**Robot vacuum cleaner with mopping**

**Who and why**
- For people in flats with hard floors and thin mats who want daily dust, crumbs and hair gone without work.
- Sold online by our own brand. It travels as a single parcel, and a returned unit costs us the margin on several sales.
- A cheap product: cost comes before extra functions.
- 50,000 a year.

**What it must do**
- Vacuum and wipe in the same run, along walls too.
- Hold at least 500 ml of dirt and 100 ml of water.
- Run for 1 hour on a charge, at an average draw of 15 W.
- Travel at 0.25 m/s or more.
- Cross door sills of 12 mm.
- Notice furniture ahead at a push of 5 N or less.
- Never drive down a stair.

**Size and mass**
- At most 360 mm across and 90 mm high, to pass under beds and sofas.
- At most 2.5 kg without water.

**Must fit**
- Our adapter: 12 V, 0.6 A, with a 5.5 x 2.1 mm barrel plug.
- Our dock: two sprung contacts 68 mm apart, which reach 8 to 11 mm above the floor.
- Full again within 6 hours from either.

**Use and care**
- Emptying, filling and changing the wiping surface need no tools. Changing the battery may need a screwdriver.
- Indoors, with dust, hair and splashed water.

**Shipping and rules**
- Survives a 0.8 m drop in its carton.
- Battery cleared for transport to UN 38.3.
- Household safety to IEC 60335-2-2.

# The design

**What the brief asks in numbers**

The dry robot is budgeted at 2.0 kg. With water and some dirt it weighs about 2.35 kg, or 23 N. Rolling on a mat (15 percent, 3.5 N) and dragging a wet cloth (about 1.5 N) take 5 N, so each wheel needs 2.5 N x 0.032 m = 0.08 N m. One hour at 15 W takes 15 Wh. The hard cases are a sill with a full tank, and a drop in the carton.

**Fitting it all under 90 mm**

| Choice | Taken | Rejected, and why |
|---|---|---|
| Finding its way | gyroscope, wheel encoders and bumper | a laser turret adds about 20 mm: 78 + 20 = 98 mm |
| Pick-up | plain suction mouth, two side brushes | a 35 mm roller in its housing takes some 20 mm from the bin: 154 x 20 x 51 = 157 ml, which leaves about 415 ml |
| Dirt | bin in the middle, lifted out under a lid | a drawer in the tail: 0.2 kg of dirt at 105 mm behind the axle moves the balance back 9 mm |
| Suspension | gearbox swings about its motor's axis | a vertical slide carries motor and leads through 21 mm |

The body is 320 mm across and 78 mm high. The battery lies ahead of the mouth, the bin straddles the axle, and blower and water tank share the tail.

**Keeping the nose down**

Water and blower pull the balance back. A 120 g steel bar sits 130 mm ahead of the axle and moves the centre of mass forward by 0.12 x 130 / 2.13 = 7 mm. With the tank full I estimate 6 mm ahead of the axle, so without the bar the balance would fall just behind the axle, and caster and dock pads would lose their load.

**Wheels and sills**

A 6,000 rpm motor drives 64 mm wheels through four spur stages: 22/10 x 36/12 x 36/12 x 40/12 = 66. That gives 91 rpm, or 0.30 m/s. The drive is rated at 0.1 N m against the 0.08 needed. Its 0.35 N m peak pushes with 11 N a wheel, so tyre grip gives out first. The axle runs in two sintered bushes.

The arm is 50 mm long and drops 25 degrees, or 21 mm. Its spring pulls with about 9 N at 26 mm: 9 x 26 / 50 = 4.7 N at the tyre. With the tank empty each wheel carries about 8 N, so 8 x 50 = 400 N mm holds the arm up against 234 from the spring and 100 from rated drive torque. At peak torque the arm is pushed down. It can then trip the lift switch, so the controller waits 1 s before it believes the signal.

The bumper's foot is 15.5 mm up and clears the sill. The chassis edge is a ramp from 10 to 16.5 mm, the caster's cheeks are skids, and the tank has a 22 degree ramp that the cloth runs up.

**Air, dirt and water**

The mouth's throat is about 7 cm², so 5 l/s rises at about 7 m/s. A rubber scraper closes its back and ends. Air passes the bin and a pleated filter before the blower. Inside its walls the bin holds about 154 x 83 x 51 mm = 650 ml; filter and guides leave some 570 ml.

Side brushes turn at 5,000 / 36 = 139 rpm. Their tufts reach 75 mm, past the rim, to sweep along walls.

Four magnet pairs of 6 N hold the tank with 24 N. Its pocket leans 8 degrees, so a fingertip can peel it off.

**Feeling furniture and stairs**

The bumper slides 4 mm. Two sprung levers push it out, and their flags break light barriers on the main board. I estimate that it takes about 3 N from ahead. Three cliff sensors look down at the front and at 70 degrees to each side.

**Materials and processes at 50,000 a year**

| Pieces | Material | Process | What it asks of the shape |
|---|---|---|---|
| Chassis, shell, bumper, lid, panel, wheel holders, ducts, tank | ABS | injection moulding | draft, walls near 2 mm; slides for grille and windows |
| Bin and its cover | clear ABS | injection moulding | polished mould, 2 degrees on the bin's walls |
| Gear cases and covers, bumper arms, caster fork, some gears | acetal | injection moulding | bears grease and pressed pins |
| Second, axle and brush gears | PA6 | injection moulding | gates off the teeth |
| Windows, touch keys | PC | injection moulding | polished faces |
| Tyres, brush hubs | TPE, TPU | overmoulding | tyre keyed by a rib; tufts held in the mould |
| Scraper, tank plug | EPDM, silicone | pressing | simple partings |
| Pinions | brass | turned, broached, hobbed | flatted bore |
| Axles | stainless steel | turned, milled | one diameter for gear, outer bush and hub |
| Nose weight | mild steel | sawn, drilled | stock flat bar |
| Dock pads | nickel-plated brass | stamped | one strip, bent |
| Seals, wicks, cloth | foam, felt, microfibre | die cutting | flat blanks |

**Bought parts and leads**

Motors, blower, sensors, switches, bushes, magnets, pins and screws are bought. So is the pack: two 18650 cells with protection, 7.4 V and 2.6 Ah, or 19.2 Wh. A finished pack can come with its UN 38.3 report.

The charger gives 0.67 A at 8.4 V, or 5.6 W from the adapter's 7.2 W. A rocker switch underneath cuts all drives.

The leads of blower, jack and switch are pressed into combs along the right rim. Wheel leads leave near the pivot, so they hardly move. Only two leads come from the top; they are plugged in through a hatch under the lid.

**Assembly and service**

1. Build the wheel and brush gearboxes.
2. Fit sensors, switch, caster and nose weight to the chassis, then mouth, duct and blower.
3. Fit the wheel arms and hook their springs, then fit the brush drives, the main board and the leads.
4. Build shell, lid, bumper and panel as one top. Lower it and drive six screws from below.
5. Plug in its two leads, shut the hatch and set the bin in.
6. Plug in the pack outside its bay, then fit pack, door and tank.

The owner lifts out the bin, pulls off the tank and peels the cloth off its hook tape. Two screws open the battery door.

**Check against the brief**

| Target | Verdict |
|---|---|
| 360 x 90 mm | met: 320 x 78, side tufts apart |
| 2.5 kg | met on the 2.0 kg budget; weigh the first units |
| 500 ml dirt, 100 ml water | met in volume: about 570 and an estimated 130; how full the bin gets before suction fades is to be tested |
| 1 hour at 15 W | met on capacity: 19.2 / 15 = 77 min; the draw is to be tested |
| 0.25 m/s | 0.30 at 7.4 V; to be tested with the pack nearly empty |
| 12 mm sill | to be tested |
| 5 N touch | not shown: the 3 N from ahead is an estimate. The springs' pull and the friction are to be worked out, then the push measured in the middle and at both sides |
| Vacuuming and wiping, along walls too | vacuuming to be tested; wiping along walls missed: the cloth is 174 mm wide and leaves (320 - 174) / 2 = 73 mm dry. The round tail curves away from the wall there, and where the cloth's flat part begins the rim is 131 mm from the middle. So sole and cloth need yielding edges that reach 160 - 131 = 29 mm past the rim before release. How these press on the floor, fold at a wall and pass a sill has to be worked out and tried; the model still lacks them |
| Stairs | to be tested; nothing looks down behind, so the controller reverses by 150 mm at most, and only straight back over floor that the robot has just crossed. That is enough to leave the dock: its contacts then lie 126 + 150 = 276 mm ahead of the axle, and the nose ends at 160.5 mm |
| Adapter and dock | sizes met: 5.5 x 2.1 socket; pads 68 mm apart, 9.5 mm up. With the tank full only 2.13 x 9.81 x 6 / 126 = 1 N holds the nose down on the dock's springs, so contact is to be tested |
| 6 h charge | 2.6 / 0.67 = 3.9 h plus taper; to be tested |
| Care without tools | met |
| Dust, hair, splashed water | not shown: collars guard the brush drives against hair, but vents and jack are open to splashes; to be tested with the boards in place |
| 0.8 m drop, UN 38.3, IEC 60335-2-2 | to be tested |
| Low cost, 50,000 a year | processes suit the volume; not costed: moulds, parts and assembly must be priced before release |

Weak spots still open:

- A 50 g sideways shock on the nose weight puts 29 N on each boss: 29 x 20 / 25 = 23 MPa at its root. The carton must keep shocks below that, and its cushions have yet to be worked out for the 0.8 m drop.
- The open lid rests on the panel's edge. I estimate that this edge yields from about 13 N on the lid. It must be made stronger, or the lid given a stop on the shell.
- Without a roller, carpet is cleaned less deeply; try the pick-up on thin mats.
- The caster needs its grease. Dry, it may skid before it swivels. A run in dust and hair must show how long the grease lasts; if too short, the stem needs a bush.

design.py (build123d, millimetres) builds the pieces and their assembly, and ends with product, the parts list, where each made piece names the folder of its shop programs. Its other words: bodies: what moves as one, the first standing still; joins: how the copies of a body hold; joints: a tree, each at 0 in the pose drawn; stops: copies that meet at the end of a range; couples: gears, screws, belts and cables; followers: pushed along until they touch; rolls: how it runs on the floor; springs: their two ends; cables: drawn only; order: each copy with the way it comes from, and how far; show: about six seconds of the product at work; along: threaded on before the wire is fixed; limbs: a latch, tab or flap that bends as part of its piece; yearly: how many are made in a year; spec: the ratings, loads, sizes and flows of such a product; drives: what moves each axis. Part 1 of 4:

FILE: design.py
"""Round floor robot that vacuums and mops. +y is forward, +x its right; the floor is z = 0."""
import functools
import math

from build123d import *


# Mouldings and their screws
WALL, DRAFT, LEAST_DRAFT = 2, 1, 0.6
SHUT_DRAFT = 3  # of the edges along which the halves of a mould shut on each other
INSIDE_R, ROOT_R = WALL / 2, WALL / 4  # fillets between two walls, and at the roots of ribs and bosses
GATE_ROOM, GATE_DIMPLE_D = 0.8, 10  # room for a gate's vestige, and width of the dimple that gives it
BOSS_D, PILOT_D, CLEAR_D = 6, 2.3, 3.2  # for 2.9 thread-forming screws
SMALL_BOSS_D, SMALL_PILOT_D, SMALL_CLEAR_D = 4.6, 1.75, 2.4  # for 2.2 thread-forming screws
GRIP, TIGHT, PIN_SEAT_D = 2.8, 0.1, 1.97  # length and interference of a moulded press seat, and the seat of a 2 mm pin
HEAD_ROOM_D, HEAD_ROOM, CUP_D = 6.2, 2.5, 9.4  # cups that sink the screw heads of the underside
HOOK_W, HOOK_BARB = 3, 1.8  # hooks of the springs
BUSH_TIGHT, LEAD_IN = 0.06, 0.3  # interference of a sintered bush in acetal, and the chamfer of its seat

# Rim: wall, chamfer, crest and gutter, alike on shell and bumper
HEIGHT, SHOULDER_Z, GUTTER_Z, GUTTER_R = 78, 71, 73.2, 146
SKIN, SKIN_LEAN, FOOT_BEVEL = 2.5, 0.6, 1
CREST = [(152.6, 77.3), (149.8, HEIGHT)]
UNDER_CREST = [(147.2, 70.8), (150.7, 75.4), (151.6, 75.2)]
SHELL_R, SHELL_FOOT_Z, SHELL_END_Y = 159.5, 17, 10
BUMPER_R, BUMPER_FOOT_Z, BUMPER_END_Y, BUMPER_TRAVEL = 160.5, 15.5, 16, 4
LIP_R = 141
DECK_Z, DECK_UNDER = 70.5, 68

# Exhaust grille and charging jack
GRILLE_Z, GRILLE_HALF, GRILLE_FLAT, GRILLE_HIGH, GRILLE_SINK, GRILLE_BLEND = 43, 91.5, 75.5, 32, 0.9, 0.7
VENT_L, VENT_W, VENT_PITCH, VENT_RISE, DIMPLE_DEEP = 6.4, 2.6, 9.6, 4.25, 0.6
VENT_ROWS = [(13, 19), (14, 18), (13, 17), (0, 16)]  # from the middle row outward: open oblongs, all oblongs
JACK_ANGLE, JACK_Z, JACK_HOLE_D = 47, 28.5, 6.4
JACK_FIELD_W, JACK_FIELD_Z, JACK_SINK = 12.5, (19.5, 34.5), 0.7

# Top: lid, front panel and control strip
TOP_R, TOP_Z, TOP_UNDER, TOP_BEVEL = 142, 76, 73.6, 0.6
LID_EDGE_Y, PANEL_EDGE_Y = 64.1, 65
STRIP_W, STRIP_Y, STRIP_T, STRIP_Z, TONGUE_R = 33, 64.5, 0.5, 75.2, 18.7
KEY_D, KEY_YS = 16, (91, 117.5)
FINGER_Y, FINGER_R, FINGER_RISE = -149.5, 58, 2.1
HINGE_X, HINGE_Y, HINGE_Z, HINGE_W, HINGE_PIN_D, HINGE_PIN_L, LID_OPEN = 71, 80, 71, 16, 4, 4, 100
NECK_T, LID_RIB_R = 3.6, 134
CATCH_MAGNET, CATCH_MAGNET_Y, CATCH_GAP = (6, 2), -122, 0.3  # the pair that keeps the lid shut
PANEL_SCREWS = [(side * x, y) for x, y in ((90, 92), (24, 122), (HINGE_X - 18, 70), (HINGE_X + 18, 70)) for side in (1, -1)]
PANEL_SEAT_Z = 66.2

# Bumper windows
FRONT_WINDOW = (79, 14, 50, 4)  # width, height, middle above the floor, corner radius
SIDE_WINDOW, SIDE_WINDOW_ANGLE = (45, 11, 48, 3), 68.5
LENS_SINK, LENS_RIM, LENS_BACK, WINDOW_BEVEL = 1.4, 2.5, 1.4, 0.9
EYE_BOARD, EYE_BOARD_Y, EYE_SCREW_X = (70, 14, 1.2), 142, 31
RECEIVER_AT, EMITTER_AT = (8, 0.5), (22.5, 1.8)  # on the bumper board, and mirrored
HOOD_WALL, HOOD_HIGH, HOOD_WALLS = 1.2, 13.6, (0, 17, 27.4)  # the walls between them, from the middle outward
WALL_SENSOR_R = 155

# Bumper arms, under the deck
ARM_X, ARM_Y, ARM_Z, ARM_T, ARM_HUB_Z = 40, 124, 58.5, 3, (57, 62)
ARM_TIP_ANGLE, ARM_TIP_R, ARM_TAIL, ARM_SPRING_Y, ARM_HOOK_X = 33, 3, 22, 108, 74
ARM_TAIL_W, ARM_SPRING_D, ARM_SPRING_WIRE = 5, 4.5, 0.45

# Chassis
FLOOR_Z, FLOOR_TOP, FLAT_R, RIM_R, RIM_TOP, CHASSIS_PARTING = 10, 12.5, 145, 153, 20, 17.5
RAMP_TOP = 16.5  # the rim's ramp starts above a 15 mm sill
TOWERS = [(side * x, y) for x, y in ((66, 116), (138, -12), (78, -122)) for side in (1, -1)]
TOWER_TOP, TOWER_D, TOWER_BORE = 50, 11.6, 7.8
RIB_ANGLES, RIB_R, RIB_T = (9, 30, 62, 79, 95, 104, 122, 147, 158, 169), 121, 1.5
CLIFF_ANGLES, CLIFF_RS, CLIFF, CLIFF_RIM = (0, -70, 70), (141, 139.5, 139.5), (16, 6, 11), (19, 7.6, 0.8)
PAD_X, PAD_Y, PAD_W, PAD_T, PAD_Z, PAD_SEAT_Z, PAD_SCREW, PAD_BEND_R = 34, 126, 14, 0.46, 9.5, 19.2, 12, 0.5
SWITCH_AT, SWITCH_CUT, SWITCH_WELL = (122, -56), (8.5, 13.5), (15, 20, 4)
BAY_HALF, BAY_Y, BAY_TOP, DOOR_HALF, DOOR_SCREW = 36.4, (53.9, 92.1), 32.4, 47, (42, 61.5)
PACK, PACK_LEAD_AT = (68, 37, 19), (0, 62)
PACK_EXIT, PACK_LOOP, PACK_LOOP_Z = (-13, 64), (-22, 90), 36  # where the pack's lead leaves it, and the far corner and height of its service loop
WEIGHT, WEIGHT_Y, WEIGHT_Z, WEIGHT_SCREW_X, WEIGHT_HOLE_D = (102, 15.875, 9.525), 130, 28, 46, 3.3  # flat bar in the nose

# Ways of the leads
POWER_CORE, SENSOR_CORE, PRONG = 1.2, 1, 1.3  # a comb's slot is as wide as the cores that are pressed into it
LOOM_R, LOOM_Z, LOOM_ANGLES = 147.4, 34, (122, 104, 79, 62)  # the power leads run forward along the right rim
LOOM_POST, BLOWER_POST, CLIFF_POST, CLIFF_LEAD_Z = (112, 80, -30), (76, -86, 0), (110, 92, -30), 44  # x, y, turn
CLIP_R, CLIP_Z, CLIP_ANGLES = 155, 47, (48, 21)  # slotted ribs in the bumper, for the wall sensors' leads
DECK_HOOKS, DECK_HOOK_GAP, DECK_HOOK_L = [(-20, 100, 0), (-35.5, 77, 180)], 2.2, 9  # x, y, turn
HATCH_AT, HATCH, HATCH_SCREW_X, HATCH_COVER, HATCH_SINK = (-37.5, 52.5), (31, 21), 20, (47, 23.6, 1.5), 1  # in the deck, under the lid

# Boards
MAIN_BOARD, MAIN_Y, MAIN_Z = (112, 64, 1.6), 85, 48
MAIN_SCREWS = [(side * x, y) for x, y in ((32, 70), (11, 105)) for side in (1, -1)]
MAIN_BOARD_R, BOARD_R, KEY_HOLE_D = 6, 2, 2.2
KEY_BOARD, KEY_BOARD_Y, KEY_BOARD_Z, KEY_PEG, KEY_LED_ROOM = (26, 58, 1), 105, 71.6, 26, (4.4, 1.2)
JACK_BOARD, JACK_BOARD_R, JACK_SCREW = (32, 20, 1.2), 145.5, (12, -1)
SOCKET_AXIS, SOCKET_FRONT, SOCKET_FACE_R = 6.5, 13.7, 156.5  # 5.5 x 2.1 barrel socket

# Gears, in the frame of a gearbox: the motor's seat is z = 0 and the train runs along +x
FINE, COARSE, SHIFT, BACKLASH = 0.5, 0.6, 0.3, 0.06
PINION_TEETH, SMALL_TEETH, FIRST_TEETH, CLUSTER_TEETH, OUTPUT_TEETH = 10, 12, 22, 36, 40
FACE, GEAR_Z, GEAR_L, GEAR_PIN_D, GEAR_PIN_L, END_PLAY = 4.5, 3, 9.5, 2, 14, 0.2
PIN_Z, PIN_SPARE, PIN_PLAY, PIN_FUNNEL = 0.8, 0.7, 0.06, 0.5  # the cover's seats take a pin 0.5 too long, and find one that leans
FIRST_SPAN = (1.2, 9)  # the fast first gear has narrower teeth
CASE_RIM_Z, CASE_Z, CASE_WALL = 13.5, 15.5, 1.8
STEPS = [FINE * (SMALL_TEETH + CLUSTER_TEETH) / 2, COARSE * (SMALL_TEETH + CLUSTER_TEETH) / 2, COARSE * (SMALL_TEETH + OUTPUT_TEETH) / 2]
WHEEL_AXES = [FINE * (PINION_TEETH + FIRST_TEETH) / 2 + sum(STEPS[:k]) for k in range(4)]
BRUSH_AXES = [FINE * (PINION_TEETH + CLUSTER_TEETH) / 2 + sum(STEPS[1:k]) for k in range(1, 4)]
MOTOR_D, MOTOR_SHAFT_D, MOTOR_SHAFT_L, MOTOR_BOSS_D, MOTOR_SCREW_Y = 24.4, 2, 8, 6, 8.5  # 300 and 370 cans
WHEEL_MOTOR_L, BRUSH_MOTOR_L, MOTOR_FLAT, PINION_PLAY, MOTOR_SCREW_SINK = 30.8, 12.3, 0.75, 0.03, 0.5

# Drive wheels and their suspension
WHEEL_R, WHEEL_W, WHEEL_X, HUB_R, LUGS, DROP_ANGLE = 32, 16, 115, 28, 24, 25
SEAT_X, PIVOT_Y = 89, WHEEL_AXES[-1]
CASE_R, CASE_L, SLEEVE_R, SLEEVE_L, TRUNNION_R = 16, 56, 14.2, 11, 4
CASE_SCREWS = [(9, 10.5), (9, -10.5), (66, 0)]
HORN_W, HORN_T, HORN_EYE, SPRING_HOOK_Y, WHEEL_SPRING_D, WHEEL_SPRING_WIRE = 7, 3, 26, -26, 6.5, 0.8
AXLE_D, AXLE_TIP_D, AXLE_FLAT, AXLE_Z, AXLE_THREAD_L = 5.96, 3.96, 2.2, (-1, 3.6, 12.5, 20, 30), 8
CLIP_GROOVE_D, CLIP_GROOVE_W = 3.2, 0.7  # for a DIN 6799 3.2 clip
POCKET_X, POCKET_Y, HOLDER_TOP, ARCH_R = (85.5, 107.5, 125.5), (-35, 40, 68), 52, 36
HOLDER_SCREWS = [(96, -42.5), (133, 26), (115, 62)]
HORN_TOP, PADDLE_T, PADDLE_L, PADDLE_FOOT = 31.5, 1.8, 6, 23
LIFT_X, LIFT_SEAT_Z = 101.6, 54.5
LIFT_PITCH, LIFT_T, LEVER, LEVER_PIVOT, LEVER_ANGLE, LEVER_PRESSED = 6.5, 5.8, (12.8, 0.3, 4), (5.4, 5.6), 15, 6.05  # 12.8 x 6.5 x 5.8 microswitch

# Side brushes
BRUSH_X, BRUSH_Y, BRUSH_REACH, BRUSH_ARMS, TUFT_D, TUFT_SLOPE = 89, 99, 75, 4, 2.6, 10  # to clear the caster
BRUSH_SEAT_Z, BRUSH_LINE, BRUSH_CASE_R = 30.5, 30, (12.6, 15.4)
BRUSH_EARS = [(BRUSH_AXES[-1], 20), (BRUSH_AXES[-1], -20), (13, 18)]
BRUSH_SHAFT_D, BRUSH_HEX, BRUSH_HEX_Z, BRUSH_ROOT_Z, BRUSH_ARM = 7, 6, (8.2, 12.3), 10.2, (17, 26)
BRUSH_WEB, BRUSH_DOME, BRUSH_NECK = 1.4, (11, 5), (15.5, 1.8)  # web under the screw; the dome's radius and its height over the floor; end and thickness of an arm's neck
BRUSH_COVER_SCREWS = [(17.1, 11), (17.1, -11)]

# Caster
CASTER_Y, CASTER_WELL_R, CASTER_ROOF, CASTER_TOP, FORK_R, FORK_ROOF = 116, 18, 25.5, 36, 17, 20.5
ROLLER_R, ROLLER_W, TRAIL, ROLLER_PIN_D, ROLLER_PIN_L, SKID_Z = 9, 12, 5, 3, 18, 2
STEM_D, STEM_TOP, STEM_HEAD, STEM_GROOVE = 4, 39, (7, 1.5), (CLIP_GROOVE_D, 36.2, 36.2 + CLIP_GROOVE_W)

# Dust bin and air path
BIN_HALF, BIN_Y, BIN_TOP, BIN_WALL, BIN_CORNER, BIN_DRAFT = 79.9, (-58.1, 30.1), 66.2, 1.8, 8, 2
WELL_PLAY, WELL_FOOT, SEAL_GAP, SEAL_T, SEAL_RIM, WINDOW_LEAD = 0.6, 26, 2.2, 3, 3.5, 0.6
INLET, OUTLET = (76, 15, 36.5), (88, 24, 44)  # width, height, middle above the floor
BIN_RIM, GASKET_T, GASKET_W = 65.2, 1.5, 3.2  # the cover squeezes its gasket on the rim by a third
KNUCKLE_X, KNUCKLE_W, KNUCKLE_R, KNUCKLE_BORE, KNUCKLE_OUT, KNUCKLE_TAIL, KNUCKLE_RIB, COVER_OPEN = 57.5, 6.75, 2.2, 2.2, 2.6, 3.5, 36, 98  # hinges of the bin's cover
HASP_HALF, HASP_ARM, HASP_T, HASP_GAP, HASP_LIP, HASP_FOOT, CATCH_Z, CATCH_DEEP = 23, 6, 1.2, 0.2, 4, 48.8, 54, 1.2
HANDLE_R, HANDLE_W, HANDLE_Y, HANDLE_Z, LUG_W = 42, 7, -14, 70.2, 5
FILTER, FILTER_LAYERS = (104, 48, 14), (1.5, 0.3, 4, 8.2)  # grid, mesh, foam, pleats
MOUTH_HALF, MOUTH_FRONT, MOUTH_TOP, MOUTH_SCREW = 44, 44.2, 48, (50, 37)  # a throat of 7 cm2, in which 5 l/s rise at 7 m/s
PLENUM_HALF, PLENUM_BACK, PLENUM_TOP, DUCT_ROOF, DUCT_HALF, DUCT_SCREW = 52, -70.5, 62, 36, 24, (58, -66)
FAN_X, FAN_Y, FAN_Z, FAN_R, FAN_INLET_D, FAN_EAR_R, FAN_EAR_ANGLES = -20, -107, 41, 33, 30, 40, (345, 150, 228)
FAN_H, FAN_SPOUT, EXHAUST_FOAM = 18, 37, (44, 26, 6)

# Water tank and cloth
TANK_R, TANK_FRONT, TANK_HALF, TANK_Z, TANK_TOP, TANK_PLAY = 131, -61.4, 105, 3, 23, 0.7
POCKET_DRAFT, TANK_RAMP, TANK_RAMP_ANGLE, TANK_RAMP_R = 8, 25, 22, 21  # the tank tilts out of its pocket, and rides up a sill
TANK_GRIP, FINGER_BAY = (34, 9, 16), (40, 14, 19)  # width, depth and top of the recess in the tank's tail, and of the bay behind it
DIRECTOR = (0.7, 0.2, 0.4)  # root, tip and height of the weld's ridge
MAGNETS = [(side * x, y) for x, y in ((88, -75), (60, -104)) for side in (1, -1)]  # pairs that hold 6 N each
MAGNET_D, MAGNET_T, FILLER_AT, FILLER_D = 6, 2, (32, -100), 14
WICKS, WICK_D, WICK_T, CLOTH_T = [(-60, -99), (0, -99), (60, -99)], 10, 3.5, 4  # the welded tank presses the cloth by 0.6
TAPE, TAPE_Y, RAMP_TAPES, CLOTH_HALF = (56, 16, 0.8), -113.5, (-58, 0, 58), 87

CUT, KEEP = Mode.SUBTRACT, Mode.INTERSECT
SIDES = (1, -1)
BASE = (Align.CENTER, Align.CENTER, Align.MIN)


def tan(degrees):
    return math.tan(math.radians(degrees))


def polar(r, degrees, x=0, y=0):
    return x + r * math.cos(math.radians(degrees)), y + r * math.sin(math.radians(degrees))


def both(x, y):
    return [(x, y), (-x, y)]


def turned(profile, arc=360, start=0, fillets=None):
    """A profile of (radius, z) points, turned about z; `fillets` gives the radius at some of these points."""
    with BuildPart() as body:
        with BuildSketch(Plane.XZ.rotated((0, 0, start))) as section:
            Polygon(*profile, align=None)
            for corner, r in (fillets or {}).items():
                fillet(section.vertices().sort_by_distance(corner)[0], r)
        revolve(axis=Axis.Z, revolution_arc=arc)
    return body.part


def peg(d, z0, z1, draft=0):
    """A round feature, d across at z0, that narrows toward z1 by its draft."""
    return turned([(0, z0), (d / 2, z0), (d / 2 - abs(z1 - z0) * tan(draft), z1), (0, z1)])


def slab(x0, x1, y0, y1, z0, z1, draft=0, r=0):
    """A block with corner radius r, of the given size at z0, that narrows toward z1 by its draft."""
    with BuildPart() as body:
        for z, less in ((z0, 0), (z1, abs(z1 - z0) * tan(draft))):
            with BuildSketch(Plane.XY.offset(z)):
                with Locations(((x0 + x1) / 2, (y0 + y1) / 2)):
                    size = abs(x1 - x0) - 2 * less, abs(y1 - y0) - 2 * less
                    RectangleRounded(*size, r - less) if r else Rectangle(*size)
        loft(ruled=True)
    return body.part


def rod(d, y, z, x0, x1):
    """A round feature that lies along x."""
    with BuildPart() as body:
        with BuildSketch(Plane.YZ.offset(x0)):
            with Locations((y, z)):
                Circle(d / 2)
        extrude(amount=x1 - x0)
    return body.part


def bar(profile, x0, x1):
    """A profile of (y, z) points, drawn out along x."""
    with BuildPart() as body:
        with BuildSketch(Plane.YZ.offset(x0)):
            Polygon(*profile, align=None)
        extrude(amount=x1 - x0, dir=(1, 0, 0))
    return body.part


def window(w, h, z, r, y0, y1, x=0):
    """An opening w by h about the height z, along y."""
    with BuildPart() as body:
        with BuildSketch(Plane.XZ.offset(-y0)):
            with Locations((x, z)):
                RectangleRounded(w, h, r) if r else Rectangle(w, h)
        extrude(amount=y1 - y0, dir=(0, 1, 0))
    return body.part


def edges_at(shape, z):
    """The edges that lie level at the height z."""
    return [edge for edge in shape.edges() if all(abs((edge @ along).Z - z) < 0.001 for along in (0, 0.5, 1))]


def rounded(body, r, z):
    """A body whose edges at the height z are rounded."""
    return body.fillet(r, edges_at(body, z))


def rounded_but(body, r, z):
    """A body with all its edges rounded but those at the height z, where it is open."""
    return body.fillet(r, body.edges() - ShapeList(edges_at(body, z)))


def rooted(body, r, z):
    """A wall, post or rib that stands on a floor at the height z, with a fillet round its root."""
    box = body.bounding_box()
    floor = slab(box.min.X - 2 * r, box.max.X + 2 * r, box.min.Y - 2 * r, box.max.Y + 2 * r, z, z - math.copysign(WALL, box.center().Z - z))
    with BuildPart() as post:
        add([floor, body])
        top = post.faces().filter_by(Plane.XY).filter_by_position(Axis.Z, z - 0.001, z + 0.001).sort_by(SortBy.AREA)[-1]
        fillet(top.inner_wires()[0].edges(), r)
        add(floor, mode=CUT)
    return post.part


def boss(z0, z1, d=BOSS_D, pilot=PILOT_D):
    """A screw boss, d across at its free end z1, cored down to its root z0."""
    root = d / 2 + abs(z1 - z0) * tan(LEAST_DRAFT)
    lead = math.copysign(0.3, z0 - z1)
    mouth, floor = pilot / 2 + 0.04, z0 - 2 * lead
    return turned([(0, z0), (root, z0), (d / 2, z1), (mouth + 0.3, z1), (mouth, z1 + lead), (mouth - abs(z1 - floor) * tan(LEAST_DRAFT), floor), (0, floor)])


def seat_hole(d, mouth, floor, lead=LEAD_IN):
    """The straight seat of a bush or pin, with a lead-in at its mouth."""
    return turned([(0, floor), (d / 2, floor), (d / 2, mouth - math.copysign(lead, mouth - floor)), (d / 2 + lead, mouth), (0, mouth)])


def comb(slots, core, cores, root, z):
    """A post with slots along x, side by side; each pinches a stack of cores, the lowest at the height z."""
    pitch, top = core + PRONG, z + cores * core + 0.8
    half = (slots * pitch + PRONG) / 2 + (top - root) * tan(LEAST_DRAFT)
    with BuildPart() as post:
        add(slab(-1, 1, -half, half, root, top, LEAST_DRAFT))
        with GridLocations(0, pitch, 1, slots):
            add(slab(-2, 2, -core / 2, core / 2, z - core / 2, top, -LEAST_DRAFT), mode=CUT)
    return post.part


def set_at(x, y, turn):
    return Location((x, y), turn)


def placed(spots, feature):
    """A copy of a feature at each (x, y)."""
    return [Pos(x, y) * feature for x, y in spots]


def skin_r(r, foot, z):
    """Outer radius at the height z of a wall that is r at its foot."""
    return r - SKIN_LEAN * (z - foot - FOOT_BEVEL) / (SHOULDER_Z - foot - FOOT_BEVEL)


def skin_core(r, foot, under):
    """All that lies deeper than `under` behind the outside of a wall."""
    return turned([(0, foot), (skin_r(r, foot, foot) - under, foot), (skin_r(r, foot, SHOULDER_Z - 1) - under, SHOULDER_Z - 1), (0, SHOULDER_Z - 1)])


def rim_profile(r, foot):
    """Section of the rim from under the crest, down the wall and round the outside to the gutter."""
    inside = [(skin_r(r, foot, z) - SKIN, z) for z in (SHOULDER_Z - 1, foot)]
    return [*UNDER_CREST, *inside, (r - FOOT_BEVEL, foot), (r, foot + FOOT_BEVEL), (r - SKIN_LEAN, SHOULDER_Z), *CREST, (GUTTER_R, GUTTER_Z)]


def rim_fillets(r, foot):
    """Inside the rim: under its shoulder and under its crest."""
    return {(skin_r(r, foot, SHOULDER_Z - 1) - SKIN, SHOULDER_Z - 1): SKIN, UNDER_CREST[1]: ROOT_R}


def bin_face(end, z):
    """y of the bin's rear (0) or front (1) wall at the height z."""
    return BIN_Y[end] + (1, -1)[end] * (BIN_TOP - z) * tan(BIN_DRAFT)


def hasp_face(z):
    """y of the inner face of the bin's hasp, which leans away from the bin, at the height z."""
    return BIN_Y[1] + HASP_GAP + (BIN_TOP - z) * tan(SHUT_DRAFT)


def on_bin_wall(end, z, out):
    """A place parallel to the bin's rear (0) or front (1) wall, `out` outside it, with its z pointing away from the bin."""
    way = (-1, 1)[end]
    normal = Vector(0, way, -tan(BIN_DRAFT)).normalized()
    return Plane(Vector(0, bin_face(end, z), z) + normal * out, x_dir=(-way, 0, 0), z_dir=normal).location


def wheel_place(side):
    return Plane((side * SEAT_X, PIVOT_Y, WHEEL_R), x_dir=(0, -1, 0), z_dir=(side, 0, 0)).location


def brush_place(side):
    x, y = polar(-BRUSH_AXES[-1], BRUSH_LINE, BRUSH_X, BRUSH_Y)
    along = polar(1, BRUSH_LINE)
    return Plane((side * x, y, BRUSH_SEAT_Z), x_dir=(side * along[0], along[1], 0), z_dir=(0, 0, -1)).location


def spot(place, *at):
    """Where a point of a placed piece lies."""
    return (place * Pos(*at)).position


JACK_PLACE = Rot(0, 0, JACK_ANGLE) * Pos(0, -JACK_BOARD_R, JACK_Z - SOCKET_AXIS - JACK_BOARD[2])
CLIFF_PLACES = [Rot(0, 0, angle) * Pos(0, r, FLOOR_Z + CLIFF_RIM[2]) for angle, r in zip(CLIFF_ANGLES, CLIFF_RS)]
FAN_EARS = [polar(FAN_EAR_R, angle, FAN_X, FAN_Y) for angle in FAN_EAR_ANGLES]
BRUSH_SCREWS = [tuple(spot(brush_place(side), x, y, 0))[:2] for side in SIDES for x, y in BRUSH_EARS]
HOLDER_SPOTS = [(side * x, y) for side in SIDES for x, y in HOLDER_SCREWS]
ARM_TIP = polar(skin_r(BUMPER_R, BUMPER_FOOT_Z, ARM_Z + ARM_T) - SKIN - ARM_TIP_R, 90 - ARM_TIP_ANGLE, -ARM_X, -ARM_Y)
TANK_ROOF = TANK_TOP + WALL
LOOM_COMBS = [*[Rot(0, 0, -angle) * Pos(0, LOOM_R) for angle in LOOM_ANGLES], set_at(*LOOM_POST)]
CLIFF_COMBS = [set_at(side * CLIFF_POST[0], CLIFF_POST[1], side * CLIFF_POST[2]) for side in SIDES]
DECK_HOOK_PLACES = [set_at(*hook) for hook in DECK_HOOKS]
HATCH_SCREWS = [(HATCH_AT[0] + side * HATCH_SCREW_X, HATCH_AT[1]) for side in SIDES]
HINGE_AXIS = BIN_Y[0] - KNUCKLE_OUT, BIN_TOP + BIN_WALL / 2  # y and z, of the bin's cover
EAR_X = KNUCKLE_X + KNUCKLE_W + 0.25
HASP_KNEE = HASP_FOOT + HASP_LIP
HASP_Y = hasp_face(HASP_KNEE)
EYE_PLACE = Plane((0, EYE_BOARD_Y - EYE_BOARD[2], FRONT_WINDOW[2]), x_dir=(-1, 0, 0), z_dir=(0, 1, 0)).location
CUP_SEAT_Z, SWITCH_Z = FLOOR_Z + HEAD_ROOM, FLOOR_Z + SWITCH_WELL[2]
CATCH_MAGNET_ZS = [TOP_UNDER - CATCH_MAGNET[1], TOP_UNDER - 2 * CATCH_MAGNET[1] - CATCH_GAP]  # in the lid, in the deck


# ---- Shell, bumper and top


def behind(y):
    """All behind the drafted end face of the shell, which stands at y at the rim's shoulder."""
    return bar([(-200, 0), (y + SHOULDER_Z * tan(LEAST_DRAFT), 0), (y - (90 - SHOULDER_Z) * tan(LEAST_DRAFT), 90), (-200, 90)], -200, 200)


def ahead(y):
    """All ahead of the drafted end face of the bumper."""
    return bar([(200, 0), (y - SHOULDER_Z * tan(LEAST_DRAFT), 0), (y + (90 - SHOULDER_Z) * tan(LEAST_DRAFT), 90), (200, 90)], -200, 200)


def bin_well(wall=0):
    """The well's inside, which widens downward, or its outside, which narrows."""
    more = WELL_PLAY + wall
    return slab(-BIN_HALF - more, BIN_HALF + more, BIN_Y[0] - more, BIN_Y[1] + more, DECK_Z, WELL_FOOT, LEAST_DRAFT if wall else -LEAST_DRAFT, BIN_CORNER + more)


def well_bays(wall=0):
    """Room in the well for the bin's hasp and hinges. A bin that is turned round stops on the deck, 20 mm proud, and the lid stays open."""
    more, draft = WELL_PLAY + wall, LEAST_DRAFT if wall else -LEAST_DRAFT
    foot = MOUTH_TOP + 0.6 if wall else WELL_FOOT
    hasp = slab(-HASP_HALF - more, HASP_HALF + more, BIN_Y[1] - 2, HASP_Y + HASP_T + HASP_LIP + 1.2 + more, DECK_Z, foot, draft)
    return [hasp, *[slab(side * (KNUCKLE_X - more), side * (EAR_X + LUG_W + more), HINGE_AXIS[0] - KNUCKLE_TAIL - more, BIN_Y[0] + 2, DECK_Z, foot, draft) for side in SIDES]]


def rim_of_opening(part, at):
    """The edges round the opening in a wall's outer face whose middle lies nearest to a point."""
    wires = [wire for face in part.faces().filter_by(GeomType.CONE) for wire in face.inner_wires()]
    return min(wires, key=lambda wire: (wire.bounding_box().center() - Vector(at)).length).edges()


def grille_field():
    with BuildPart() as field:
        with BuildSketch(Plane.XZ.offset(100)):
            with Locations((0, GRILLE_Z)):
                half = [(GRILLE_FLAT, -GRILLE_HIGH / 2), (GRILLE_HALF + 1, 0), (GRILLE_FLAT, GRILLE_HIGH / 2)]
                outline = Polygon(*half, *[(-x, -z) for x, z in half], align=None)
                fillet(outline.vertices(), 3)
        extrude(amount=100)
    return field.part


def vents(through):
    """The staggered oblongs of the grille: the open ones, or the blind ones that border them."""
    places = []
    for row in range(1 - len(VENT_ROWS), len(VENT_ROWS)):
        opened, count = VENT_ROWS[abs(row)]
        xs = [k - (count - 1) / 2 for k in range(count)]
        places += [(x * VENT_PITCH, GRILLE_Z + row * VENT_RISE) for x in xs if x >= 0 and (x < opened / 2) == through]
    with BuildPart() as pins:
        with BuildSketch(Plane.XZ.offset(120)):
            with Locations(*places):
                SlotOverall(VENT_L, VENT_W)
        extrude(amount=45)
        mirror([pin for pin in pins.solids() if pin.center().X > 1], Plane.YZ)
    return pins.part


def hook_prism(x0, x1, root, end, tip):
    """Post or window of a spring hook, from its root to `end`. Its face x0 has the least draft; the others shut off, and lean more from the hook's tip on."""
    with BuildPart() as prism:
        for z in (root, end):
            near, lean = x0 + abs(z - root) * tan(LEAST_DRAFT), abs(z - tip) * tan(SHUT_DRAFT)
            with BuildSketch(Plane.XY.offset(z)):
                with Locations((near, 0)):
                    Rectangle(x1 + lean - near, HOOK_W - 0.3 + 2 * lean, align=(Align.MIN, Align.CENTER))
        loft(ruled=True)
    return prism.part


def spring_hook(root, tip):
    """A post with a barb toward +x, for the loop of an extension spring; its face to the spring is x = 0."""
    w = HOOK_W
    with BuildPart() as hook:
        add(hook_prism(0, w - 0.2, root, tip, tip))
        add(slab(w / 2, 2 * w, -w / 2 + 0.3, w / 2 - 0.3, tip - math.copysign(HOOK_BARB, tip - root), tip))
    return hook.part


def hook_window(back, tip):
    """The opening, from the back of the wall on, through which the mould forms the barb of a spring hook."""
    return hook_prism(HOOK_W - 0.4, 2 * HOOK_W + 0.2, back, tip - math.copysign(HOOK_BARB, tip - back), tip)


def deck_hook():
    """A finger under the deck, with a barb at its tip, behind which flat leads run along y."""
    half, top = DECK_HOOK_L / 2, DECK_UNDER - DECK_HOOK_GAP
    with BuildPart() as hook:
        add(slab(-half - 1.8, -half, -2, 2, DECK_UNDER, top - 1.4, LEAST_DRAFT))
        add(slab(-half - 1, half + 1.2, -1.8, 1.8, top, top - 1.4))
        add(slab(half, half + 1.2, -1.8, 1.8, top, top + 1))
    return hook.part


def deck_hook_window():
    """The opening through which the mould forms that finger."""
    half = DECK_HOOK_L / 2
    return slab(-half - 0.05, half + 1.7, -2.3, 2.3, DECK_UNDER - DECK_HOOK_GAP, DECK_Z, -SHUT_DRAFT)


def magnet_ring(root, end):
    r = CATCH_MAGNET[0] / 2 + 0.05
    return turned([(r, root), (r + 1.3, root), (r + 1.2, end), (r, end)])


ARM_HOOKS = [Location((side * ARM_HOOK_X, ARM_SPRING_Y, 0), (0, 0, 90 - side * 90)) for side in SIDES]
ARM_HOOK_TIP = ARM_Z - 2


@functools.cache
def make_upper_shell(drilled=True):
    with BuildPart() as shell:
        gutter = [(LIP_R - 1, GUTTER_Z), (LIP_R - 1.1, DECK_Z), (LIP_R - 1.1, DECK_UNDER), (LIP_R + 1.2, DECK_UNDER), (LIP_R + 1.3, UNDER_CREST[0][1])]
        add(turned([*rim_profile(SHELL_R, SHELL_FOOT_Z), *gutter], fillets=rim_fillets(SHELL_R, SHELL_FOOT_Z)))
        add(behind(SHELL_END_Y), mode=KEEP)
        with BuildSketch(Plane.XY.offset(DECK_UNDER)):  # the deck reaches under the bumper's lip
            Circle(GUTTER_R)
            with Locations((0, BUMPER_END_Y - BUMPER_TRAVEL)):
                Rectangle(400, 200, align=(Align.CENTER, Align.MAX), mode=CUT)
            Circle(LIP_R)
        extrude(amount=DECK_Z - DECK_UNDER)

        # Well for the bin, notched for the two ducts
        add(rooted(bin_well(SKIN) + well_bays(WALL), INSIDE_R, DECK_UNDER))
        add(bin_well(), mode=CUT)
        add(well_bays(), mode=CUT)
        add(slab(-MOUTH_HALF - 1, MOUTH_HALF + 1, BIN_Y[1] - 8, BIN_Y[1] + 8, WELL_FOOT - 1, MOUTH_TOP + 0.6, DRAFT), mode=CUT)
        add(slab(-PLENUM_HALF - 1.5, PLENUM_HALF + 1.5, BIN_Y[0] - 8, BIN_Y[0] + 8, WELL_FOOT - 1, PLENUM_TOP + 0.6, DRAFT), mode=CUT)

        # Saddles and slots for the lid's hinge arms
        span = HINGE_W / 2 + HINGE_PIN_L + 0.3
        with Locations(*both(HINGE_X, HINGE_Y)):
            add(slab(-span - WALL, span + WALL, -4.2, 4.2, DECK_UNDER, DECK_UNDER - 1.4, DRAFT))
            add(rod(HINGE_PIN_D + 0.2, 0, HINGE_Z + 0.1, -span, span), mode=CUT)
            add(slab(-HINGE_W / 2 - 0.3, HINGE_W / 2 + 0.3, LID_EDGE_Y - NECK_T - 1.2 - HINGE_Y, 5.5, DECK_Z + 1, DECK_UNDER - 2, LEAST_DRAFT), mode=CUT)

        # Bosses, cups and hooks
        for x, y in TOWERS:
            with Locations((x, y)):
                add(boss(DECK_UNDER + 0.5 if math.hypot(x, y) < LIP_R else GUTTER_Z - 1.4, TOWER_TOP))
        with Locations(*PANEL_SCREWS):
            add(peg(BOSS_D + 4.8, DECK_UNDER, PANEL_SEAT_Z - WALL, DRAFT))
            add(peg(BOSS_D + 0.7, DECK_Z, PANEL_SEAT_Z, DRAFT), mode=CUT)
            add(peg(CLEAR_D, PANEL_SEAT_Z, PANEL_SEAT_Z - WALL), mode=CUT)
        with Locations(*both(ARM_X, ARM_Y)):
            add(peg(BOSS_D + 2.2, DECK_UNDER, ARM_HUB_Z[1] + 0.2, DRAFT))
            add(peg(BOSS_D, ARM_HUB_Z[1] + 0.2, ARM_HUB_Z[0], LEAST_DRAFT))
            add(peg(PILOT_D + 0.08, ARM_HUB_Z[0], DECK_UNDER, LEAST_DRAFT), mode=CUT)
        with Locations(*ARM_HOOKS):
            add(spring_hook(DECK_UNDER, ARM_HOOK_TIP))
            add(hook_window(DECK_Z, ARM_HOOK_TIP), mode=CUT)
        with Locations((0, CATCH_MAGNET_Y)):
            add(magnet_ring(DECK_Z, CATCH_MAGNET_ZS[1] + CATCH_MAGNET[1]))
            add(peg(CATCH_MAGNET[0] + 0.1, CATCH_MAGNET_ZS[1], DECK_Z), mode=CUT)
        with Locations((0, KEY_BOARD_Y)):  # seat of the key board
            add(slab(-12, 12, -KEY_PEG - 2, KEY_PEG + 2, DECK_Z, KEY_BOARD_Z, r=2))
            add(slab(-10, 10, 3 - KEY_PEG, KEY_PEG - 3, DECK_UNDER, KEY_BOARD_Z, -LEAST_DRAFT, 2), mode=CUT)
            with Locations((0, KEY_PEG), (0, -KEY_PEG)):
                add(peg(2, KEY_BOARD_Z, TOP_UNDER - 0.3))

        # Hooks for the leads of keys and bumper, and the hatch through which they are plugged in once the top is on
        with Locations(*DECK_HOOK_PLACES):
            add(deck_hook_window(), mode=CUT)
            add(deck_hook())
        with Locations(HATCH_AT):
            add(slab(-HATCH_COVER[0] / 2 - 0.2, HATCH_COVER[0] / 2 + 0.2, -HATCH_COVER[1] / 2 - 0.2, HATCH_COVER[1] / 2 + 0.2, DECK_Z - HATCH_SINK, DECK_Z, r=3.2), mode=CUT)
            add(slab(-HATCH[0] / 2, HATCH[0] / 2, -HATCH[1] / 2, HATCH[1] / 2, DECK_UNDER, DECK_Z, r=2), mode=CUT)
        with Locations(*HATCH_SCREWS):
            add(peg(SMALL_BOSS_D + 0.1, DECK_UNDER, DECK_UNDER - 5.2, LEAST_DRAFT))
            add(seat_hole(SMALL_PILOT_D, DECK_Z - HATCH_SINK, DECK_UNDER - 4.1), mode=CUT)

        # Exhaust grille
        add(grille_field() - skin_core(SHELL_R, SHELL_FOOT_Z, GRILLE_SINK), mode=CUT)
        fillet(rim_of_opening(shell.part, (0, -SHELL_R, GRILLE_Z)), GRILLE_BLEND)
        add(vents(False) - skin_core(SHELL_R, SHELL_FOOT_Z, GRILLE_SINK + DIMPLE_DEEP), mode=CUT)
        add(vents(True), mode=CUT)

        # Field and opening of the charging jack
        low, high = JACK_FIELD_Z
        half, floor = JACK_FIELD_W / 2, JACK_SINK - skin_r(SHELL_R, SHELL_FOOT_Z, JACK_Z)
        with BuildSketch(Plane.XY.rotated((0, 0, JACK_ANGLE)).offset(low)):  # the rear edge slopes along the grille's slide
            Polygon((half, floor), (-half, floor), (-half - 3 * tan(JACK_ANGLE + DRAFT), floor - 3), (half, floor - 3), align=None)
        extrude(amount=high - low, dir=(0, 0, 1), mode=CUT)
        if drilled:
            with Locations(Rot(0, 0, JACK_ANGLE) * Location((0, -SHELL_R, JACK_Z), (90, 0, 0))):
                Cylinder(JACK_HOLE_D / 2, 10, mode=CUT)
    return shell.part


def make_hatch_cover():
    w, h, t = HATCH_COVER
    with BuildPart() as cover:
        add(slab(-w / 2, w / 2, -h / 2, h / 2, 0, t, r=3))
        with Locations(*both(HATCH_SCREW_X, 0)):
            add(peg(SMALL_CLEAR_D, 0, t), mode=CUT)
    return cover.part


SIDE_WINDOW_PLACES = [Rot(0, 0, -side * SIDE_WINDOW_ANGLE) for side in SIDES]


def flared(w, h, z, r, y, flare):
    """An opening whose ends widen outward from y, so that a slide can leave it at a slant."""
    with BuildPart() as opening:
        for out in (0, 10):
            with BuildSketch(Plane.XZ.offset(-y - out)):
                with Locations((0, z)):
                    RectangleRounded(w + 2 * out * tan(flare), h, r)
        loft(ruled=True)
    return opening.part


@functools.cache
def make_bumper():
    lip_z = UNDER_CREST[0][1]
    with BuildPart() as bumper:
        add(turned([*rim_profile(BUMPER_R, BUMPER_FOOT_Z), (LIP_R, GUTTER_Z), (LIP_R, lip_z)], 180, fillets=rim_fillets(BUMPER_R, BUMPER_FOOT_Z)))
        add(ahead(BUMPER_END_Y), mode=KEEP)
        with BuildSketch(Plane.XY.offset(lip_z)):  # slotted tabs, which ride on two bosses of the front panel
            with Locations(*[(x, y + 7) for x, y in PANEL_SCREWS[:2]]):
                SlotOverall(36, 13, rotation=90)
            Circle(LIP_R + 2, mode=KEEP)
            with Locations(*[(x, y + BUMPER_TRAVEL / 2) for x, y in PANEL_SCREWS[:2]]):
                SlotOverall(BOSS_D + 0.2 + BUMPER_TRAVEL, BOSS_D + 0.6, rotation=90, mode=CUT)
        extrude(amount=GUTTER_Z - lip_z)
        add(window(*FRONT_WINDOW, LIP_R, 170), mode=CUT)
        chamfer(rim_of_opening(bumper.part, (0, BUMPER_R, FRONT_WINDOW[2])), WINDOW_BEVEL)
        with Locations(*[Rot(0, 0, side * angle) for angle in CLIP_ANGLES for side in SIDES]):  # ribs, slotted from below, that pinch the wall sensors' leads
            add(slab(-0.8, 0.8, CLIP_R - 2.1, BUMPER_R - SKIN + 0.6, SHOULDER_Z - 1, CLIP_Z - 1.5, LEAST_DRAFT))
            add(bar([(CLIP_R - 2.1, SHOULDER_Z - 1), (CLIP_R + 2.6, SHOULDER_Z - 1), (CLIP_R - 2.1, SHOULDER_Z + 4.2)], -0.8, 0.8))
            add(slab(-2, 2, CLIP_R - SENSOR_CORE / 2, CLIP_R + SENSOR_CORE / 2, CLIP_Z + 2.5 * SENSOR_CORE, CLIP_Z - 2, -LEAST_DRAFT), mode=CUT)
        with Locations(*SIDE_WINDOW_PLACES):
            add(flared(*SIDE_WINDOW, WALL_SENSOR_R, 90 - SIDE_WINDOW_ANGLE + DRAFT), mode=CUT)
    return bumper.part


def lens(w, h, z, r):
    """A curved pane that fills a window of the bumper, with a rim that is glued behind the wall."""
    core = functools.partial(skin_core, BUMPER_R, BUMPER_FOOT_Z)
    with BuildPart() as pane:
        add(window(w - 0.3, h - 0.3, z, r - 0.15, LIP_R, 170) & core(LENS_SINK))
        add(window(w + 2 * LENS_RIM, h + 2 * LENS_RIM, z, r + LENS_RIM, LIP_R, 170) & core(SKIN))
        add(core(SKIN + LENS_BACK), mode=CUT)
    return pane.part


def make_front_window():
    with BuildPart() as pane:
        add(lens(*FRONT_WINDOW))
        with Locations(*[Location((side * EYE_SCREW_X, EYE_BOARD_Y, FRONT_WINDOW[2]), (-90, 0, 0)) for side in SIDES]):  # bosses for the board
            add(peg(SMALL_BOSS_D, 0, 12.2, -LEAST_DRAFT))
            add(peg(SMALL_PILOT_D + 0.1, 0, 11.5, LEAST_DRAFT), mode=CUT)
    return pane.part


def behind_pane(gap):
    """All that lies `gap` and more behind the front window, in the frame of the bumper board."""
    return EYE_PLACE.inverse() * skin_core(BUMPER_R, BUMPER_FOOT_Z, SKIN + LENS_BACK + gap)


def make_eye_hood():
    """Four black cells from the bumper board to the pane, which keep the emitters' light off the receivers.

    A receiver's opening starts over its lens and leads outward, so the two share the dock's beam only when it lies straight ahead.."""
    foot, half, high, t = EYE_BOARD[2], HOOD_WALLS[-1] + HOOD_WALL / 2, HOOD_HIGH / 2, HOOD_WALL
    with BuildPart() as hood:
        add(slab(-half, half, -high, high, foot, 20, LEAST_DRAFT) & behind_pane(0.05))
        with BuildSketch(Plane.XY.offset(foot)):  # ears round the window's bosses
            SlotCenterToCenter(2 * EYE_SCREW_X, SMALL_BOSS_D + 3.2)
            with Locations(*both(EYE_SCREW_X, 0)):
                Circle(SMALL_BOSS_D / 2 + 0.15, mode=CUT)
        extrude(amount=t)
        for side in SIDES:
            for x0, x1 in zip(HOOD_WALLS, HOOD_WALLS[1:]):
                cell = slab(side * (x0 + t / 2), side * (x1 - t / 2), t - high, high - t, foot, 20, LEAST_DRAFT) & behind_pane(t)
                add(rounded_but(cell, t / 2, foot), mode=CUT)
            for (x, y), (x0, x1) in ((RECEIVER_AT, (0, 6.5)), (EMITTER_AT, (-2.5, 2.5))):
                add(slab(side * (x + x0), side * (x + x1), y - 2.5, y + 2.5, foot + t, 20, r=1), mode=CUT)
    return hood.part


def make_side_window():
    with BuildPart() as pane:
        add(lens(*SIDE_WINDOW))
        add(window(18, 8, SIDE_WINDOW[2], 1, WALL_SENSOR_R, WALL_SENSOR_R + 2))  # flat for the wall sensor
    return pane.part


def hinge_sides():
    """The room between the leaning sides of a swan neck, which is HINGE_W wide at its pins."""
    top = TOP_UNDER + 1
    half = HINGE_W / 2 + (top - HINGE_Z) * tan(SHUT_DRAFT)
    return slab(-half, half, 50, 95, top, 45, SHUT_DRAFT)


def hinge_hollow():
    """The inside of the lid's swan neck, about the hinge's own x."""
    inner, spoke = HINGE_Y - LID_EDGE_Y, 0.32  # the spoke meets the panel's edge when the lid is open
    with BuildPart() as hollow:
        with BuildSketch(Plane.YZ):
            with Locations((HINGE_Y, HINGE_Z)):
                Circle(inner)
                Polygon((-inner - 1, 0), (-inner - 1, -inner - 1), (spoke - (inner + 1) * tan(DRAFT), -inner - 1), (spoke, 0), align=None, mode=KEEP)
                Polygon((-inner, 0), (spoke, 0), (spoke, 4), (-inner, 4), align=None)
        extrude(amount=HINGE_W, both=True)
        add(hinge_sides(), mode=KEEP)
    return hollow.part


def hinge_arm():
    """A swan neck that swings about its pins without touching the front panel."""
    outer, spoke = HINGE_Y - LID_EDGE_Y + NECK_T, 4
    with BuildPart() as arm:
        with BuildSketch(Plane.YZ):
            with Locations((HINGE_Y, HINGE_Z)):
                Circle(outer)
                Polygon((-outer - 1, 0), (-outer - 1, -outer - 1), (spoke - (outer + 1) * tan(DRAFT), -outer - 1), (spoke, 0), align=None, mode=KEEP)
                Polygon((-outer, 0), (spoke, 0), (spoke - 1.4, 2), (0, 2), (0, TOP_UNDER - HINGE_Z), (-outer, TOP_UNDER - HINGE_Z), align=None)
        extrude(amount=HINGE_W, both=True)
        add(hinge_sides(), mode=KEEP)
        for side in SIDES:
            add(rod(HINGE_PIN_D, HINGE_Y, HINGE_Z, side * (HINGE_W / 2 - 0.2), side * (HINGE_W / 2 + HINGE_PIN_L)))
        add(hinge_hollow(), mode=CUT)
    return arm.part


def top_disc():
    return turned([(0, TOP_UNDER), (TOP_R, TOP_UNDER), (TOP_R, TOP_Z - TOP_BEVEL), (TOP_R - TOP_BEVEL, TOP_Z), (0, TOP_Z)])


def blister(z):
    """The ball cap that lifts the lid's rear edge into a finger lip."""
    with BuildPart() as cap:
        with Locations(Location((0, FINGER_Y, z + FINGER_RISE - FINGER_R), (0, 90, 0))):
            Sphere(FINGER_R)
        add(peg(2 * (TOP_R - TOP_BEVEL * (z == TOP_Z)) + 2 * (z < TOP_Z), z - 1, z + 5), mode=KEEP)
    return cap.part

@functools.cache
def make_lid():
    with BuildPart() as lid:
        add(top_disc())
        add(slab(-150, 150, LID_EDGE_Y, 150, 70, 80), mode=CUT)
        with Locations((0, STRIP_Y)):
            add(peg(2 * TONGUE_R + 1.4, 70, 80), mode=CUT)
        add(blister(TOP_Z))
        add(blister(TOP_UNDER), mode=CUT)
        add(turned([(LID_RIB_R - 1.5, TOP_UNDER), (LID_RIB_R, TOP_UNDER), (LID_RIB_R - 0.1, DECK_Z), (LID_RIB_R - 1.4, DECK_Z)], 220, 160))  # rests on the deck
        with Locations(*both(HINGE_X, 0)):
            add(hinge_arm())
            add(bar([(LID_EDGE_Y - 1, TOP_UNDER), (LID_EDGE_Y - 1, TOP_UNDER - 1.2), (LID_EDGE_Y - 6, TOP_UNDER - 1.2), (LID_EDGE_Y - 29, TOP_UNDER)], -10, 10))  # spreads the neck's load
        with Locations((0, CATCH_MAGNET_Y)):
            add(magnet_ring(TOP_UNDER, CATCH_MAGNET_ZS[0]))
    return lid.part


def strip_outline(w):
    with BuildSketch() as outline:
        with Locations((0, STRIP_Y + 50)):
            SlotCenterToCenter(100, w, rotation=90)
    return outline.sketch


@functools.cache
def make_front_panel():
    with BuildPart() as panel:
        add(bar([(PANEL_EDGE_Y, TOP_UNDER), (150, TOP_UNDER), (150, TOP_Z), (PANEL_EDGE_Y + 0.8, TOP_Z), (PANEL_EDGE_Y, TOP_Z - 0.8)], -150, 150))
        with Locations((0, STRIP_Y)):
            add(peg(2 * TONGUE_R, TOP_UNDER, TOP_Z))
        add(top_disc(), mode=KEEP)
        bed = [Pos(0, 0, STRIP_Z) * strip_outline(STRIP_W + 0.4), Pos(0, 0, TOP_Z) * strip_outline(2 * TONGUE_R - 1)]
        loft(bed, ruled=True, mode=CUT)  # bevelled bed of the strip
        with Locations(*[(0, y) for y in KEY_YS]):
            add(peg(KEY_D, TOP_UNDER, TOP_Z), mode=CUT)
        with Locations(*PANEL_SCREWS):
            add(peg(BOSS_D + 0.2, TOP_UNDER, PANEL_SEAT_Z, LEAST_DRAFT))
            add(peg(PILOT_D + 0.08, PANEL_SEAT_Z, TOP_UNDER + 0.7, LEAST_DRAFT), mode=CUT)
        for x0, x1 in ((20, 47), (100, 116)):  # ribs that stand on the deck
            with Locations(*both((x0 + x1) / 2, PANEL_EDGE_Y + 4)):
                add(slab((x0 - x1) / 2, (x1 - x0) / 2, -0.7, 0.7, TOP_UNDER, DECK_Z, DRAFT))
        with Locations(*[(side * HINGE_X + end * (HINGE_W + HINGE_PIN_L + 0.4) / 2, HINGE_Y) for side in SIDES for end in SIDES]):  # pads over the hinge pins
            add(slab(-1.5, 1.5, -2.5, 2.5, TOP_UNDER, HINGE_Z + HINGE_PIN_D / 2 + 0.2))
    return panel.part


def make_control_strip():
    with BuildPart() as strip:
        with BuildSketch():
            add(strip_outline(STRIP_W))
            Circle(TOP_R - TOP_BEVEL, mode=KEEP)
            with Locations(*[(0, y) for y in KEY_YS]):
                Circle(KEY_D / 2, mode=CUT)
        extrude(amount=STRIP_T)
    return strip.part


def make_key():
    """Solid light guide of a touch key, bonded onto its electrode; only its LED has a pocket."""
    foot, top, r = KEY_BOARD_Z + KEY_BOARD[2], STRIP_Z + STRIP_T, KEY_D / 2 - 0.1
    with BuildPart() as key:
        add(turned([(0, top), (r - 0.2, top), (r, top - 0.2), (r, TOP_UNDER), (r + 1.3, TOP_UNDER), (r + 1.3, foot), (0, foot)]))
        add(peg(KEY_LED_ROOM[0], foot, foot + KEY_LED_ROOM[1], DRAFT), mode=CUT)
    return key.part


def make_right_bumper_arm():
    """Lever that pushes the bumper out."""
    x, y = ARM_TIP
    with BuildPart() as arm:
        with BuildSketch(Plane.XY.offset(ARM_Z)):
            SlotCenterPoint((x / 2, y / 2 - 1), (x - 2, y - 2), ARM_TAIL_W)
            with Locations(ARM_TIP):
                Circle(ARM_TIP_R)
            with Locations((0, -ARM_TAIL / 2)):
                Rectangle(ARM_TAIL_W, ARM_TAIL + 2)
            with Locations((0, ARM_SPRING_Y - ARM_Y)):
                Circle(0.8, mode=CUT)
        extrude(amount=ARM_T)
        add(peg(10, ARM_Z, ARM_HUB_Z[1]))
        add(peg(10, ARM_Z, ARM_HUB_Z[0] + 0.1))
        add(peg(BOSS_D + 0.25, ARM_HUB_Z[0], ARM_HUB_Z[1], -LEAST_DRAFT), mode=CUT)
        add(slab(0, ARM_TAIL_W / 2, -ARM_TAIL - 0.7, -ARM_TAIL + 0.7, ARM_Z, ARM_Z - 6, LEAST_DRAFT))
    return arm.part


def make_left_bumper_arm():
    return mirror(make_right_bumper_arm(), Plane.YZ)


def spring(d, wire, length):
    with BuildPart() as coil:
        Cylinder(d / 2, length, align=BASE)
        Cylinder(d / 2 - wire, length, align=BASE, mode=CUT)
    return coil.part


ARM_SPRING_L = ARM_HOOK_X - ARM_X - ARM_TAIL_W / 2
WHEEL_SPRING_L = PIVOT_Y - HORN_W / 2 - SPRING_HOOK_Y


def make_bumper_spring():
    return spring(ARM_SPRING_D, ARM_SPRING_WIRE, ARM_SPRING_L)


def make_wheel_spring():
    return spring(WHEEL_SPRING_D, WHEEL_SPRING_WIRE, WHEEL_SPRING_L)




def tank_outline(grow, z0, z1, draft):
    """The tank's plan, larger by `grow` at z0, narrowing toward z1."""
    with BuildPart() as body:
        add(peg(2 * (TANK_R + grow), z0, z1, draft))
        add(slab(-TANK_HALF - grow, TANK_HALF + grow, -200, TANK_FRONT + grow, z0, z1, draft, 6 + grow), mode=KEEP)
    return body.part


def tank_pocket(wall, z0, z1):
    """The room of the tank, which widens downward, with the bay for a finger behind it."""
    wide, deep, top = FINGER_BAY
    pocket = tank_outline(TANK_PLAY + wall + (TANK_TOP - z0) * tan(POCKET_DRAFT), z0, z1, POCKET_DRAFT)
    bay = slab(-wide / 2 - wall, wide / 2 + wall, -TANK_R - deep - wall, 12 - TANK_R, z0, top + wall, DRAFT, 4 + wall)
    with BuildPart() as room:
        add([pocket, bay] if wall else [rounded_but(pocket, INSIDE_R, z0), rounded(bay, INSIDE_R, top)])
    return room.part


def wheel_pocket(side, grow, z0, z1, draft):
    """The L-shaped room of a wheel and its gearbox."""
    (inner, step, outer), (rear, shoulder, front) = POCKET_X, POCKET_Y
    with BuildPart() as room:
        for x, y in ((outer, shoulder), (step, front)):
            add(slab(side * (inner - grow), side * (x + grow), rear - grow, y + grow, z0, z1, draft))
    return room.part


def saddle_pads(side, z0, z1):
    """Thickenings of the pocket's walls, where the sleeve and the trunnion of the gear case bear."""
    inner, step, _ = POCKET_X
    return [slab(side * (inner - 3.6), side * (inner - 1), PIVOT_Y - 17, PIVOT_Y + 17, z0, z1, LEAST_DRAFT),
            slab(side * (step + 1), side * (step + 3.8), PIVOT_Y - 7, PIVOT_Y + 7, z0, z1, LEAST_DRAFT)]


def saddles(side):
    inner, step, _ = POCKET_X
    return [rod(2 * SLEEVE_R + 0.3, PIVOT_Y, WHEEL_R, side * (inner - 6), side * (inner + 2)), rod(2 * TRUNNION_R + 0.3, PIVOT_Y, WHEEL_R, side * (step - 2), side * (step + 6))]


def battery_bay(grow, top):
    return slab(-BAY_HALF - grow, BAY_HALF + grow, BAY_Y[0] - grow, BAY_Y[1] + grow, FLOOR_Z + WALL, top, LEAST_DRAFT, 1.5 + grow)


def switch_well(grow, z0, z1):
    (x, y), (w, h, _) = SWITCH_AT, SWITCH_WELL
    return slab(x - w / 2 - grow, x + w / 2 + grow, y - h / 2 - grow, y + h / 2 + grow, z0, z1, DRAFT, 3 + grow)


MOUTH_BACK = bin_face(1, FLOOR_TOP) + SEAL_GAP
JACK_SPOTS = [tuple(spot(JACK_PLACE, x, y, 0))[:2] for x, y in both(*JACK_SCREW)]
DOOR_CUP_TOP = FLOOR_Z + 2 * WALL


def on_floor(body):
    return rooted(body, INSIDE_R, FLOOR_TOP)


def chassis_pan():
    """Floor, ramp and rim, with all that stands on the ramp."""
    with BuildPart() as pan:
        knee = RIM_R - WALL - 0.1, RAMP_TOP + 1.1
        add(turned([(0, FLOOR_Z), (FLAT_R, FLOOR_Z), (RIM_R - 0.1, RAMP_TOP), (RIM_R, CHASSIS_PARTING), (RIM_R - 0.1, RIM_TOP), (RIM_R - WALL, RIM_TOP),
                    knee, (FLAT_R - 0.9, FLOOR_TOP), (0, FLOOR_TOP)], fillets={knee: INSIDE_R}))
        ledge = SHELL_R - SKIN - 0.3
        add(turned([(RIM_R - 1, RAMP_TOP), (RIM_R - 0.1, RAMP_TOP), (ledge, SHELL_FOOT_Z), (ledge, 18.5), (RIM_R - 1, 18.3)], 186, 177))  # closes the gap to the shell
        screen = turned([(RIM_R - WALL, RIM_TOP), (RIM_R - 0.1, RIM_TOP), (RIM_R - 0.55, 62), (RIM_R - WALL + 0.45, 62)])
        add(screen & slab(-170, 170, 2, 26, RIM_TOP, 62, DRAFT))  # screens behind the bumper's ends
        with Locations(*[Rot(0, 0, side * angle) for angle in RIB_ANGLES for side in SIDES]):  # ribs from the rim inward
            add(slab(-RIB_T / 2, RIB_T / 2, RIB_R, RIM_R - 1, FLOOR_TOP, RIM_TOP - 1, DRAFT))
        with Locations(*LOOM_COMBS):  # combs for the leads
            add(comb(3, POWER_CORE, 4, FLOOR_TOP - 0.5, LOOM_Z))
        with Locations(*CLIFF_COMBS):
            add(comb(1, SENSOR_CORE, 3, FLOOR_TOP - 0.5, CLIFF_LEAD_Z))
    return pan.part


def tank_room():
    """The tank's pocket from above, with the seats of its magnets and a comb for the blower's lead."""
    with BuildPart() as room:
        add(on_floor(tank_pocket(WALL + 0.3, FLOOR_TOP - 1, TANK_ROOF)))
        with Locations(*MAGNETS):
            add(peg(MAGNET_D + 3.4, TANK_ROOF, TANK_TOP + MAGNET_T + 1.5, DRAFT))
        with Locations(set_at(*BLOWER_POST)):
            add(comb(1, POWER_CORE, 4, TANK_ROOF, LOOM_Z))
    return room.part


def battery_room():
    """The pack's bay from above, with the step and the screw cups of its door."""
    with BuildPart() as room:
        add(on_floor(slab(-DOOR_HALF - WALL, DOOR_HALF + WALL, BAY_Y[0] - WALL, BAY_Y[1] + WALL, FLOOR_Z + WALL, DOOR_CUP_TOP, LEAST_DRAFT, 1.5 + WALL)))
        add(rounded(battery_bay(WALL, BAY_TOP + WALL), WALL, BAY_TOP + WALL))
        with Locations(*both(*DOOR_SCREW)):
            add(peg(CUP_D + 3.2, DOOR_CUP_TOP, DOOR_CUP_TOP + 1.6, DRAFT))
            add(peg(BOSS_D + 0.3, DOOR_CUP_TOP, DOOR_CUP_TOP + 10, DRAFT))
    return room.part


def battery_hollow():
    with BuildPart() as hollow:
        add(slab(-DOOR_HALF, DOOR_HALF, *BAY_Y, FLOOR_Z, FLOOR_Z + WALL, r=1.5))
        add(rounded(battery_bay(0, BAY_TOP), INSIDE_R, BAY_TOP))
        with Locations(*both(*DOOR_SCREW)):
            add(peg(CUP_D, FLOOR_Z, DOOR_CUP_TOP, LEAST_DRAFT))
            add(peg(PILOT_D, DOOR_CUP_TOP, DOOR_CUP_TOP + 8.7))
        with Locations(*[(side * (PACK[0] / 2 + 1.65), sum(BAY_Y) / 2 + end * 8) for side in SIDES for end in SIDES]):  # ribs that centre the pack
            add(slab(-1.5, 1.5, -1, 1, BAY_TOP, FLOOR_Z + WALL + 3, LEAST_DRAFT), mode=CUT)
        with Locations(PACK_LEAD_AT):  # two fingers reach the pack's plug through this hatch
            add(slab(-19, 19, -6.5, 7.5, BAY_TOP, BAY_TOP + WALL, r=4))
    return hollow.part


def wheel_room(side):
    """The walls of a wheel's pocket, with the pads of its saddles."""
    rise = (WHEEL_R - FLOOR_TOP) * tan(LEAST_DRAFT)
    with BuildPart() as room:
        add(on_floor(wheel_pocket(side, WALL + rise, FLOOR_TOP, WHEEL_R, LEAST_DRAFT)))
        add([on_floor(pad) for pad in saddle_pads(side, FLOOR_TOP, WHEEL_R)])
    return room.part
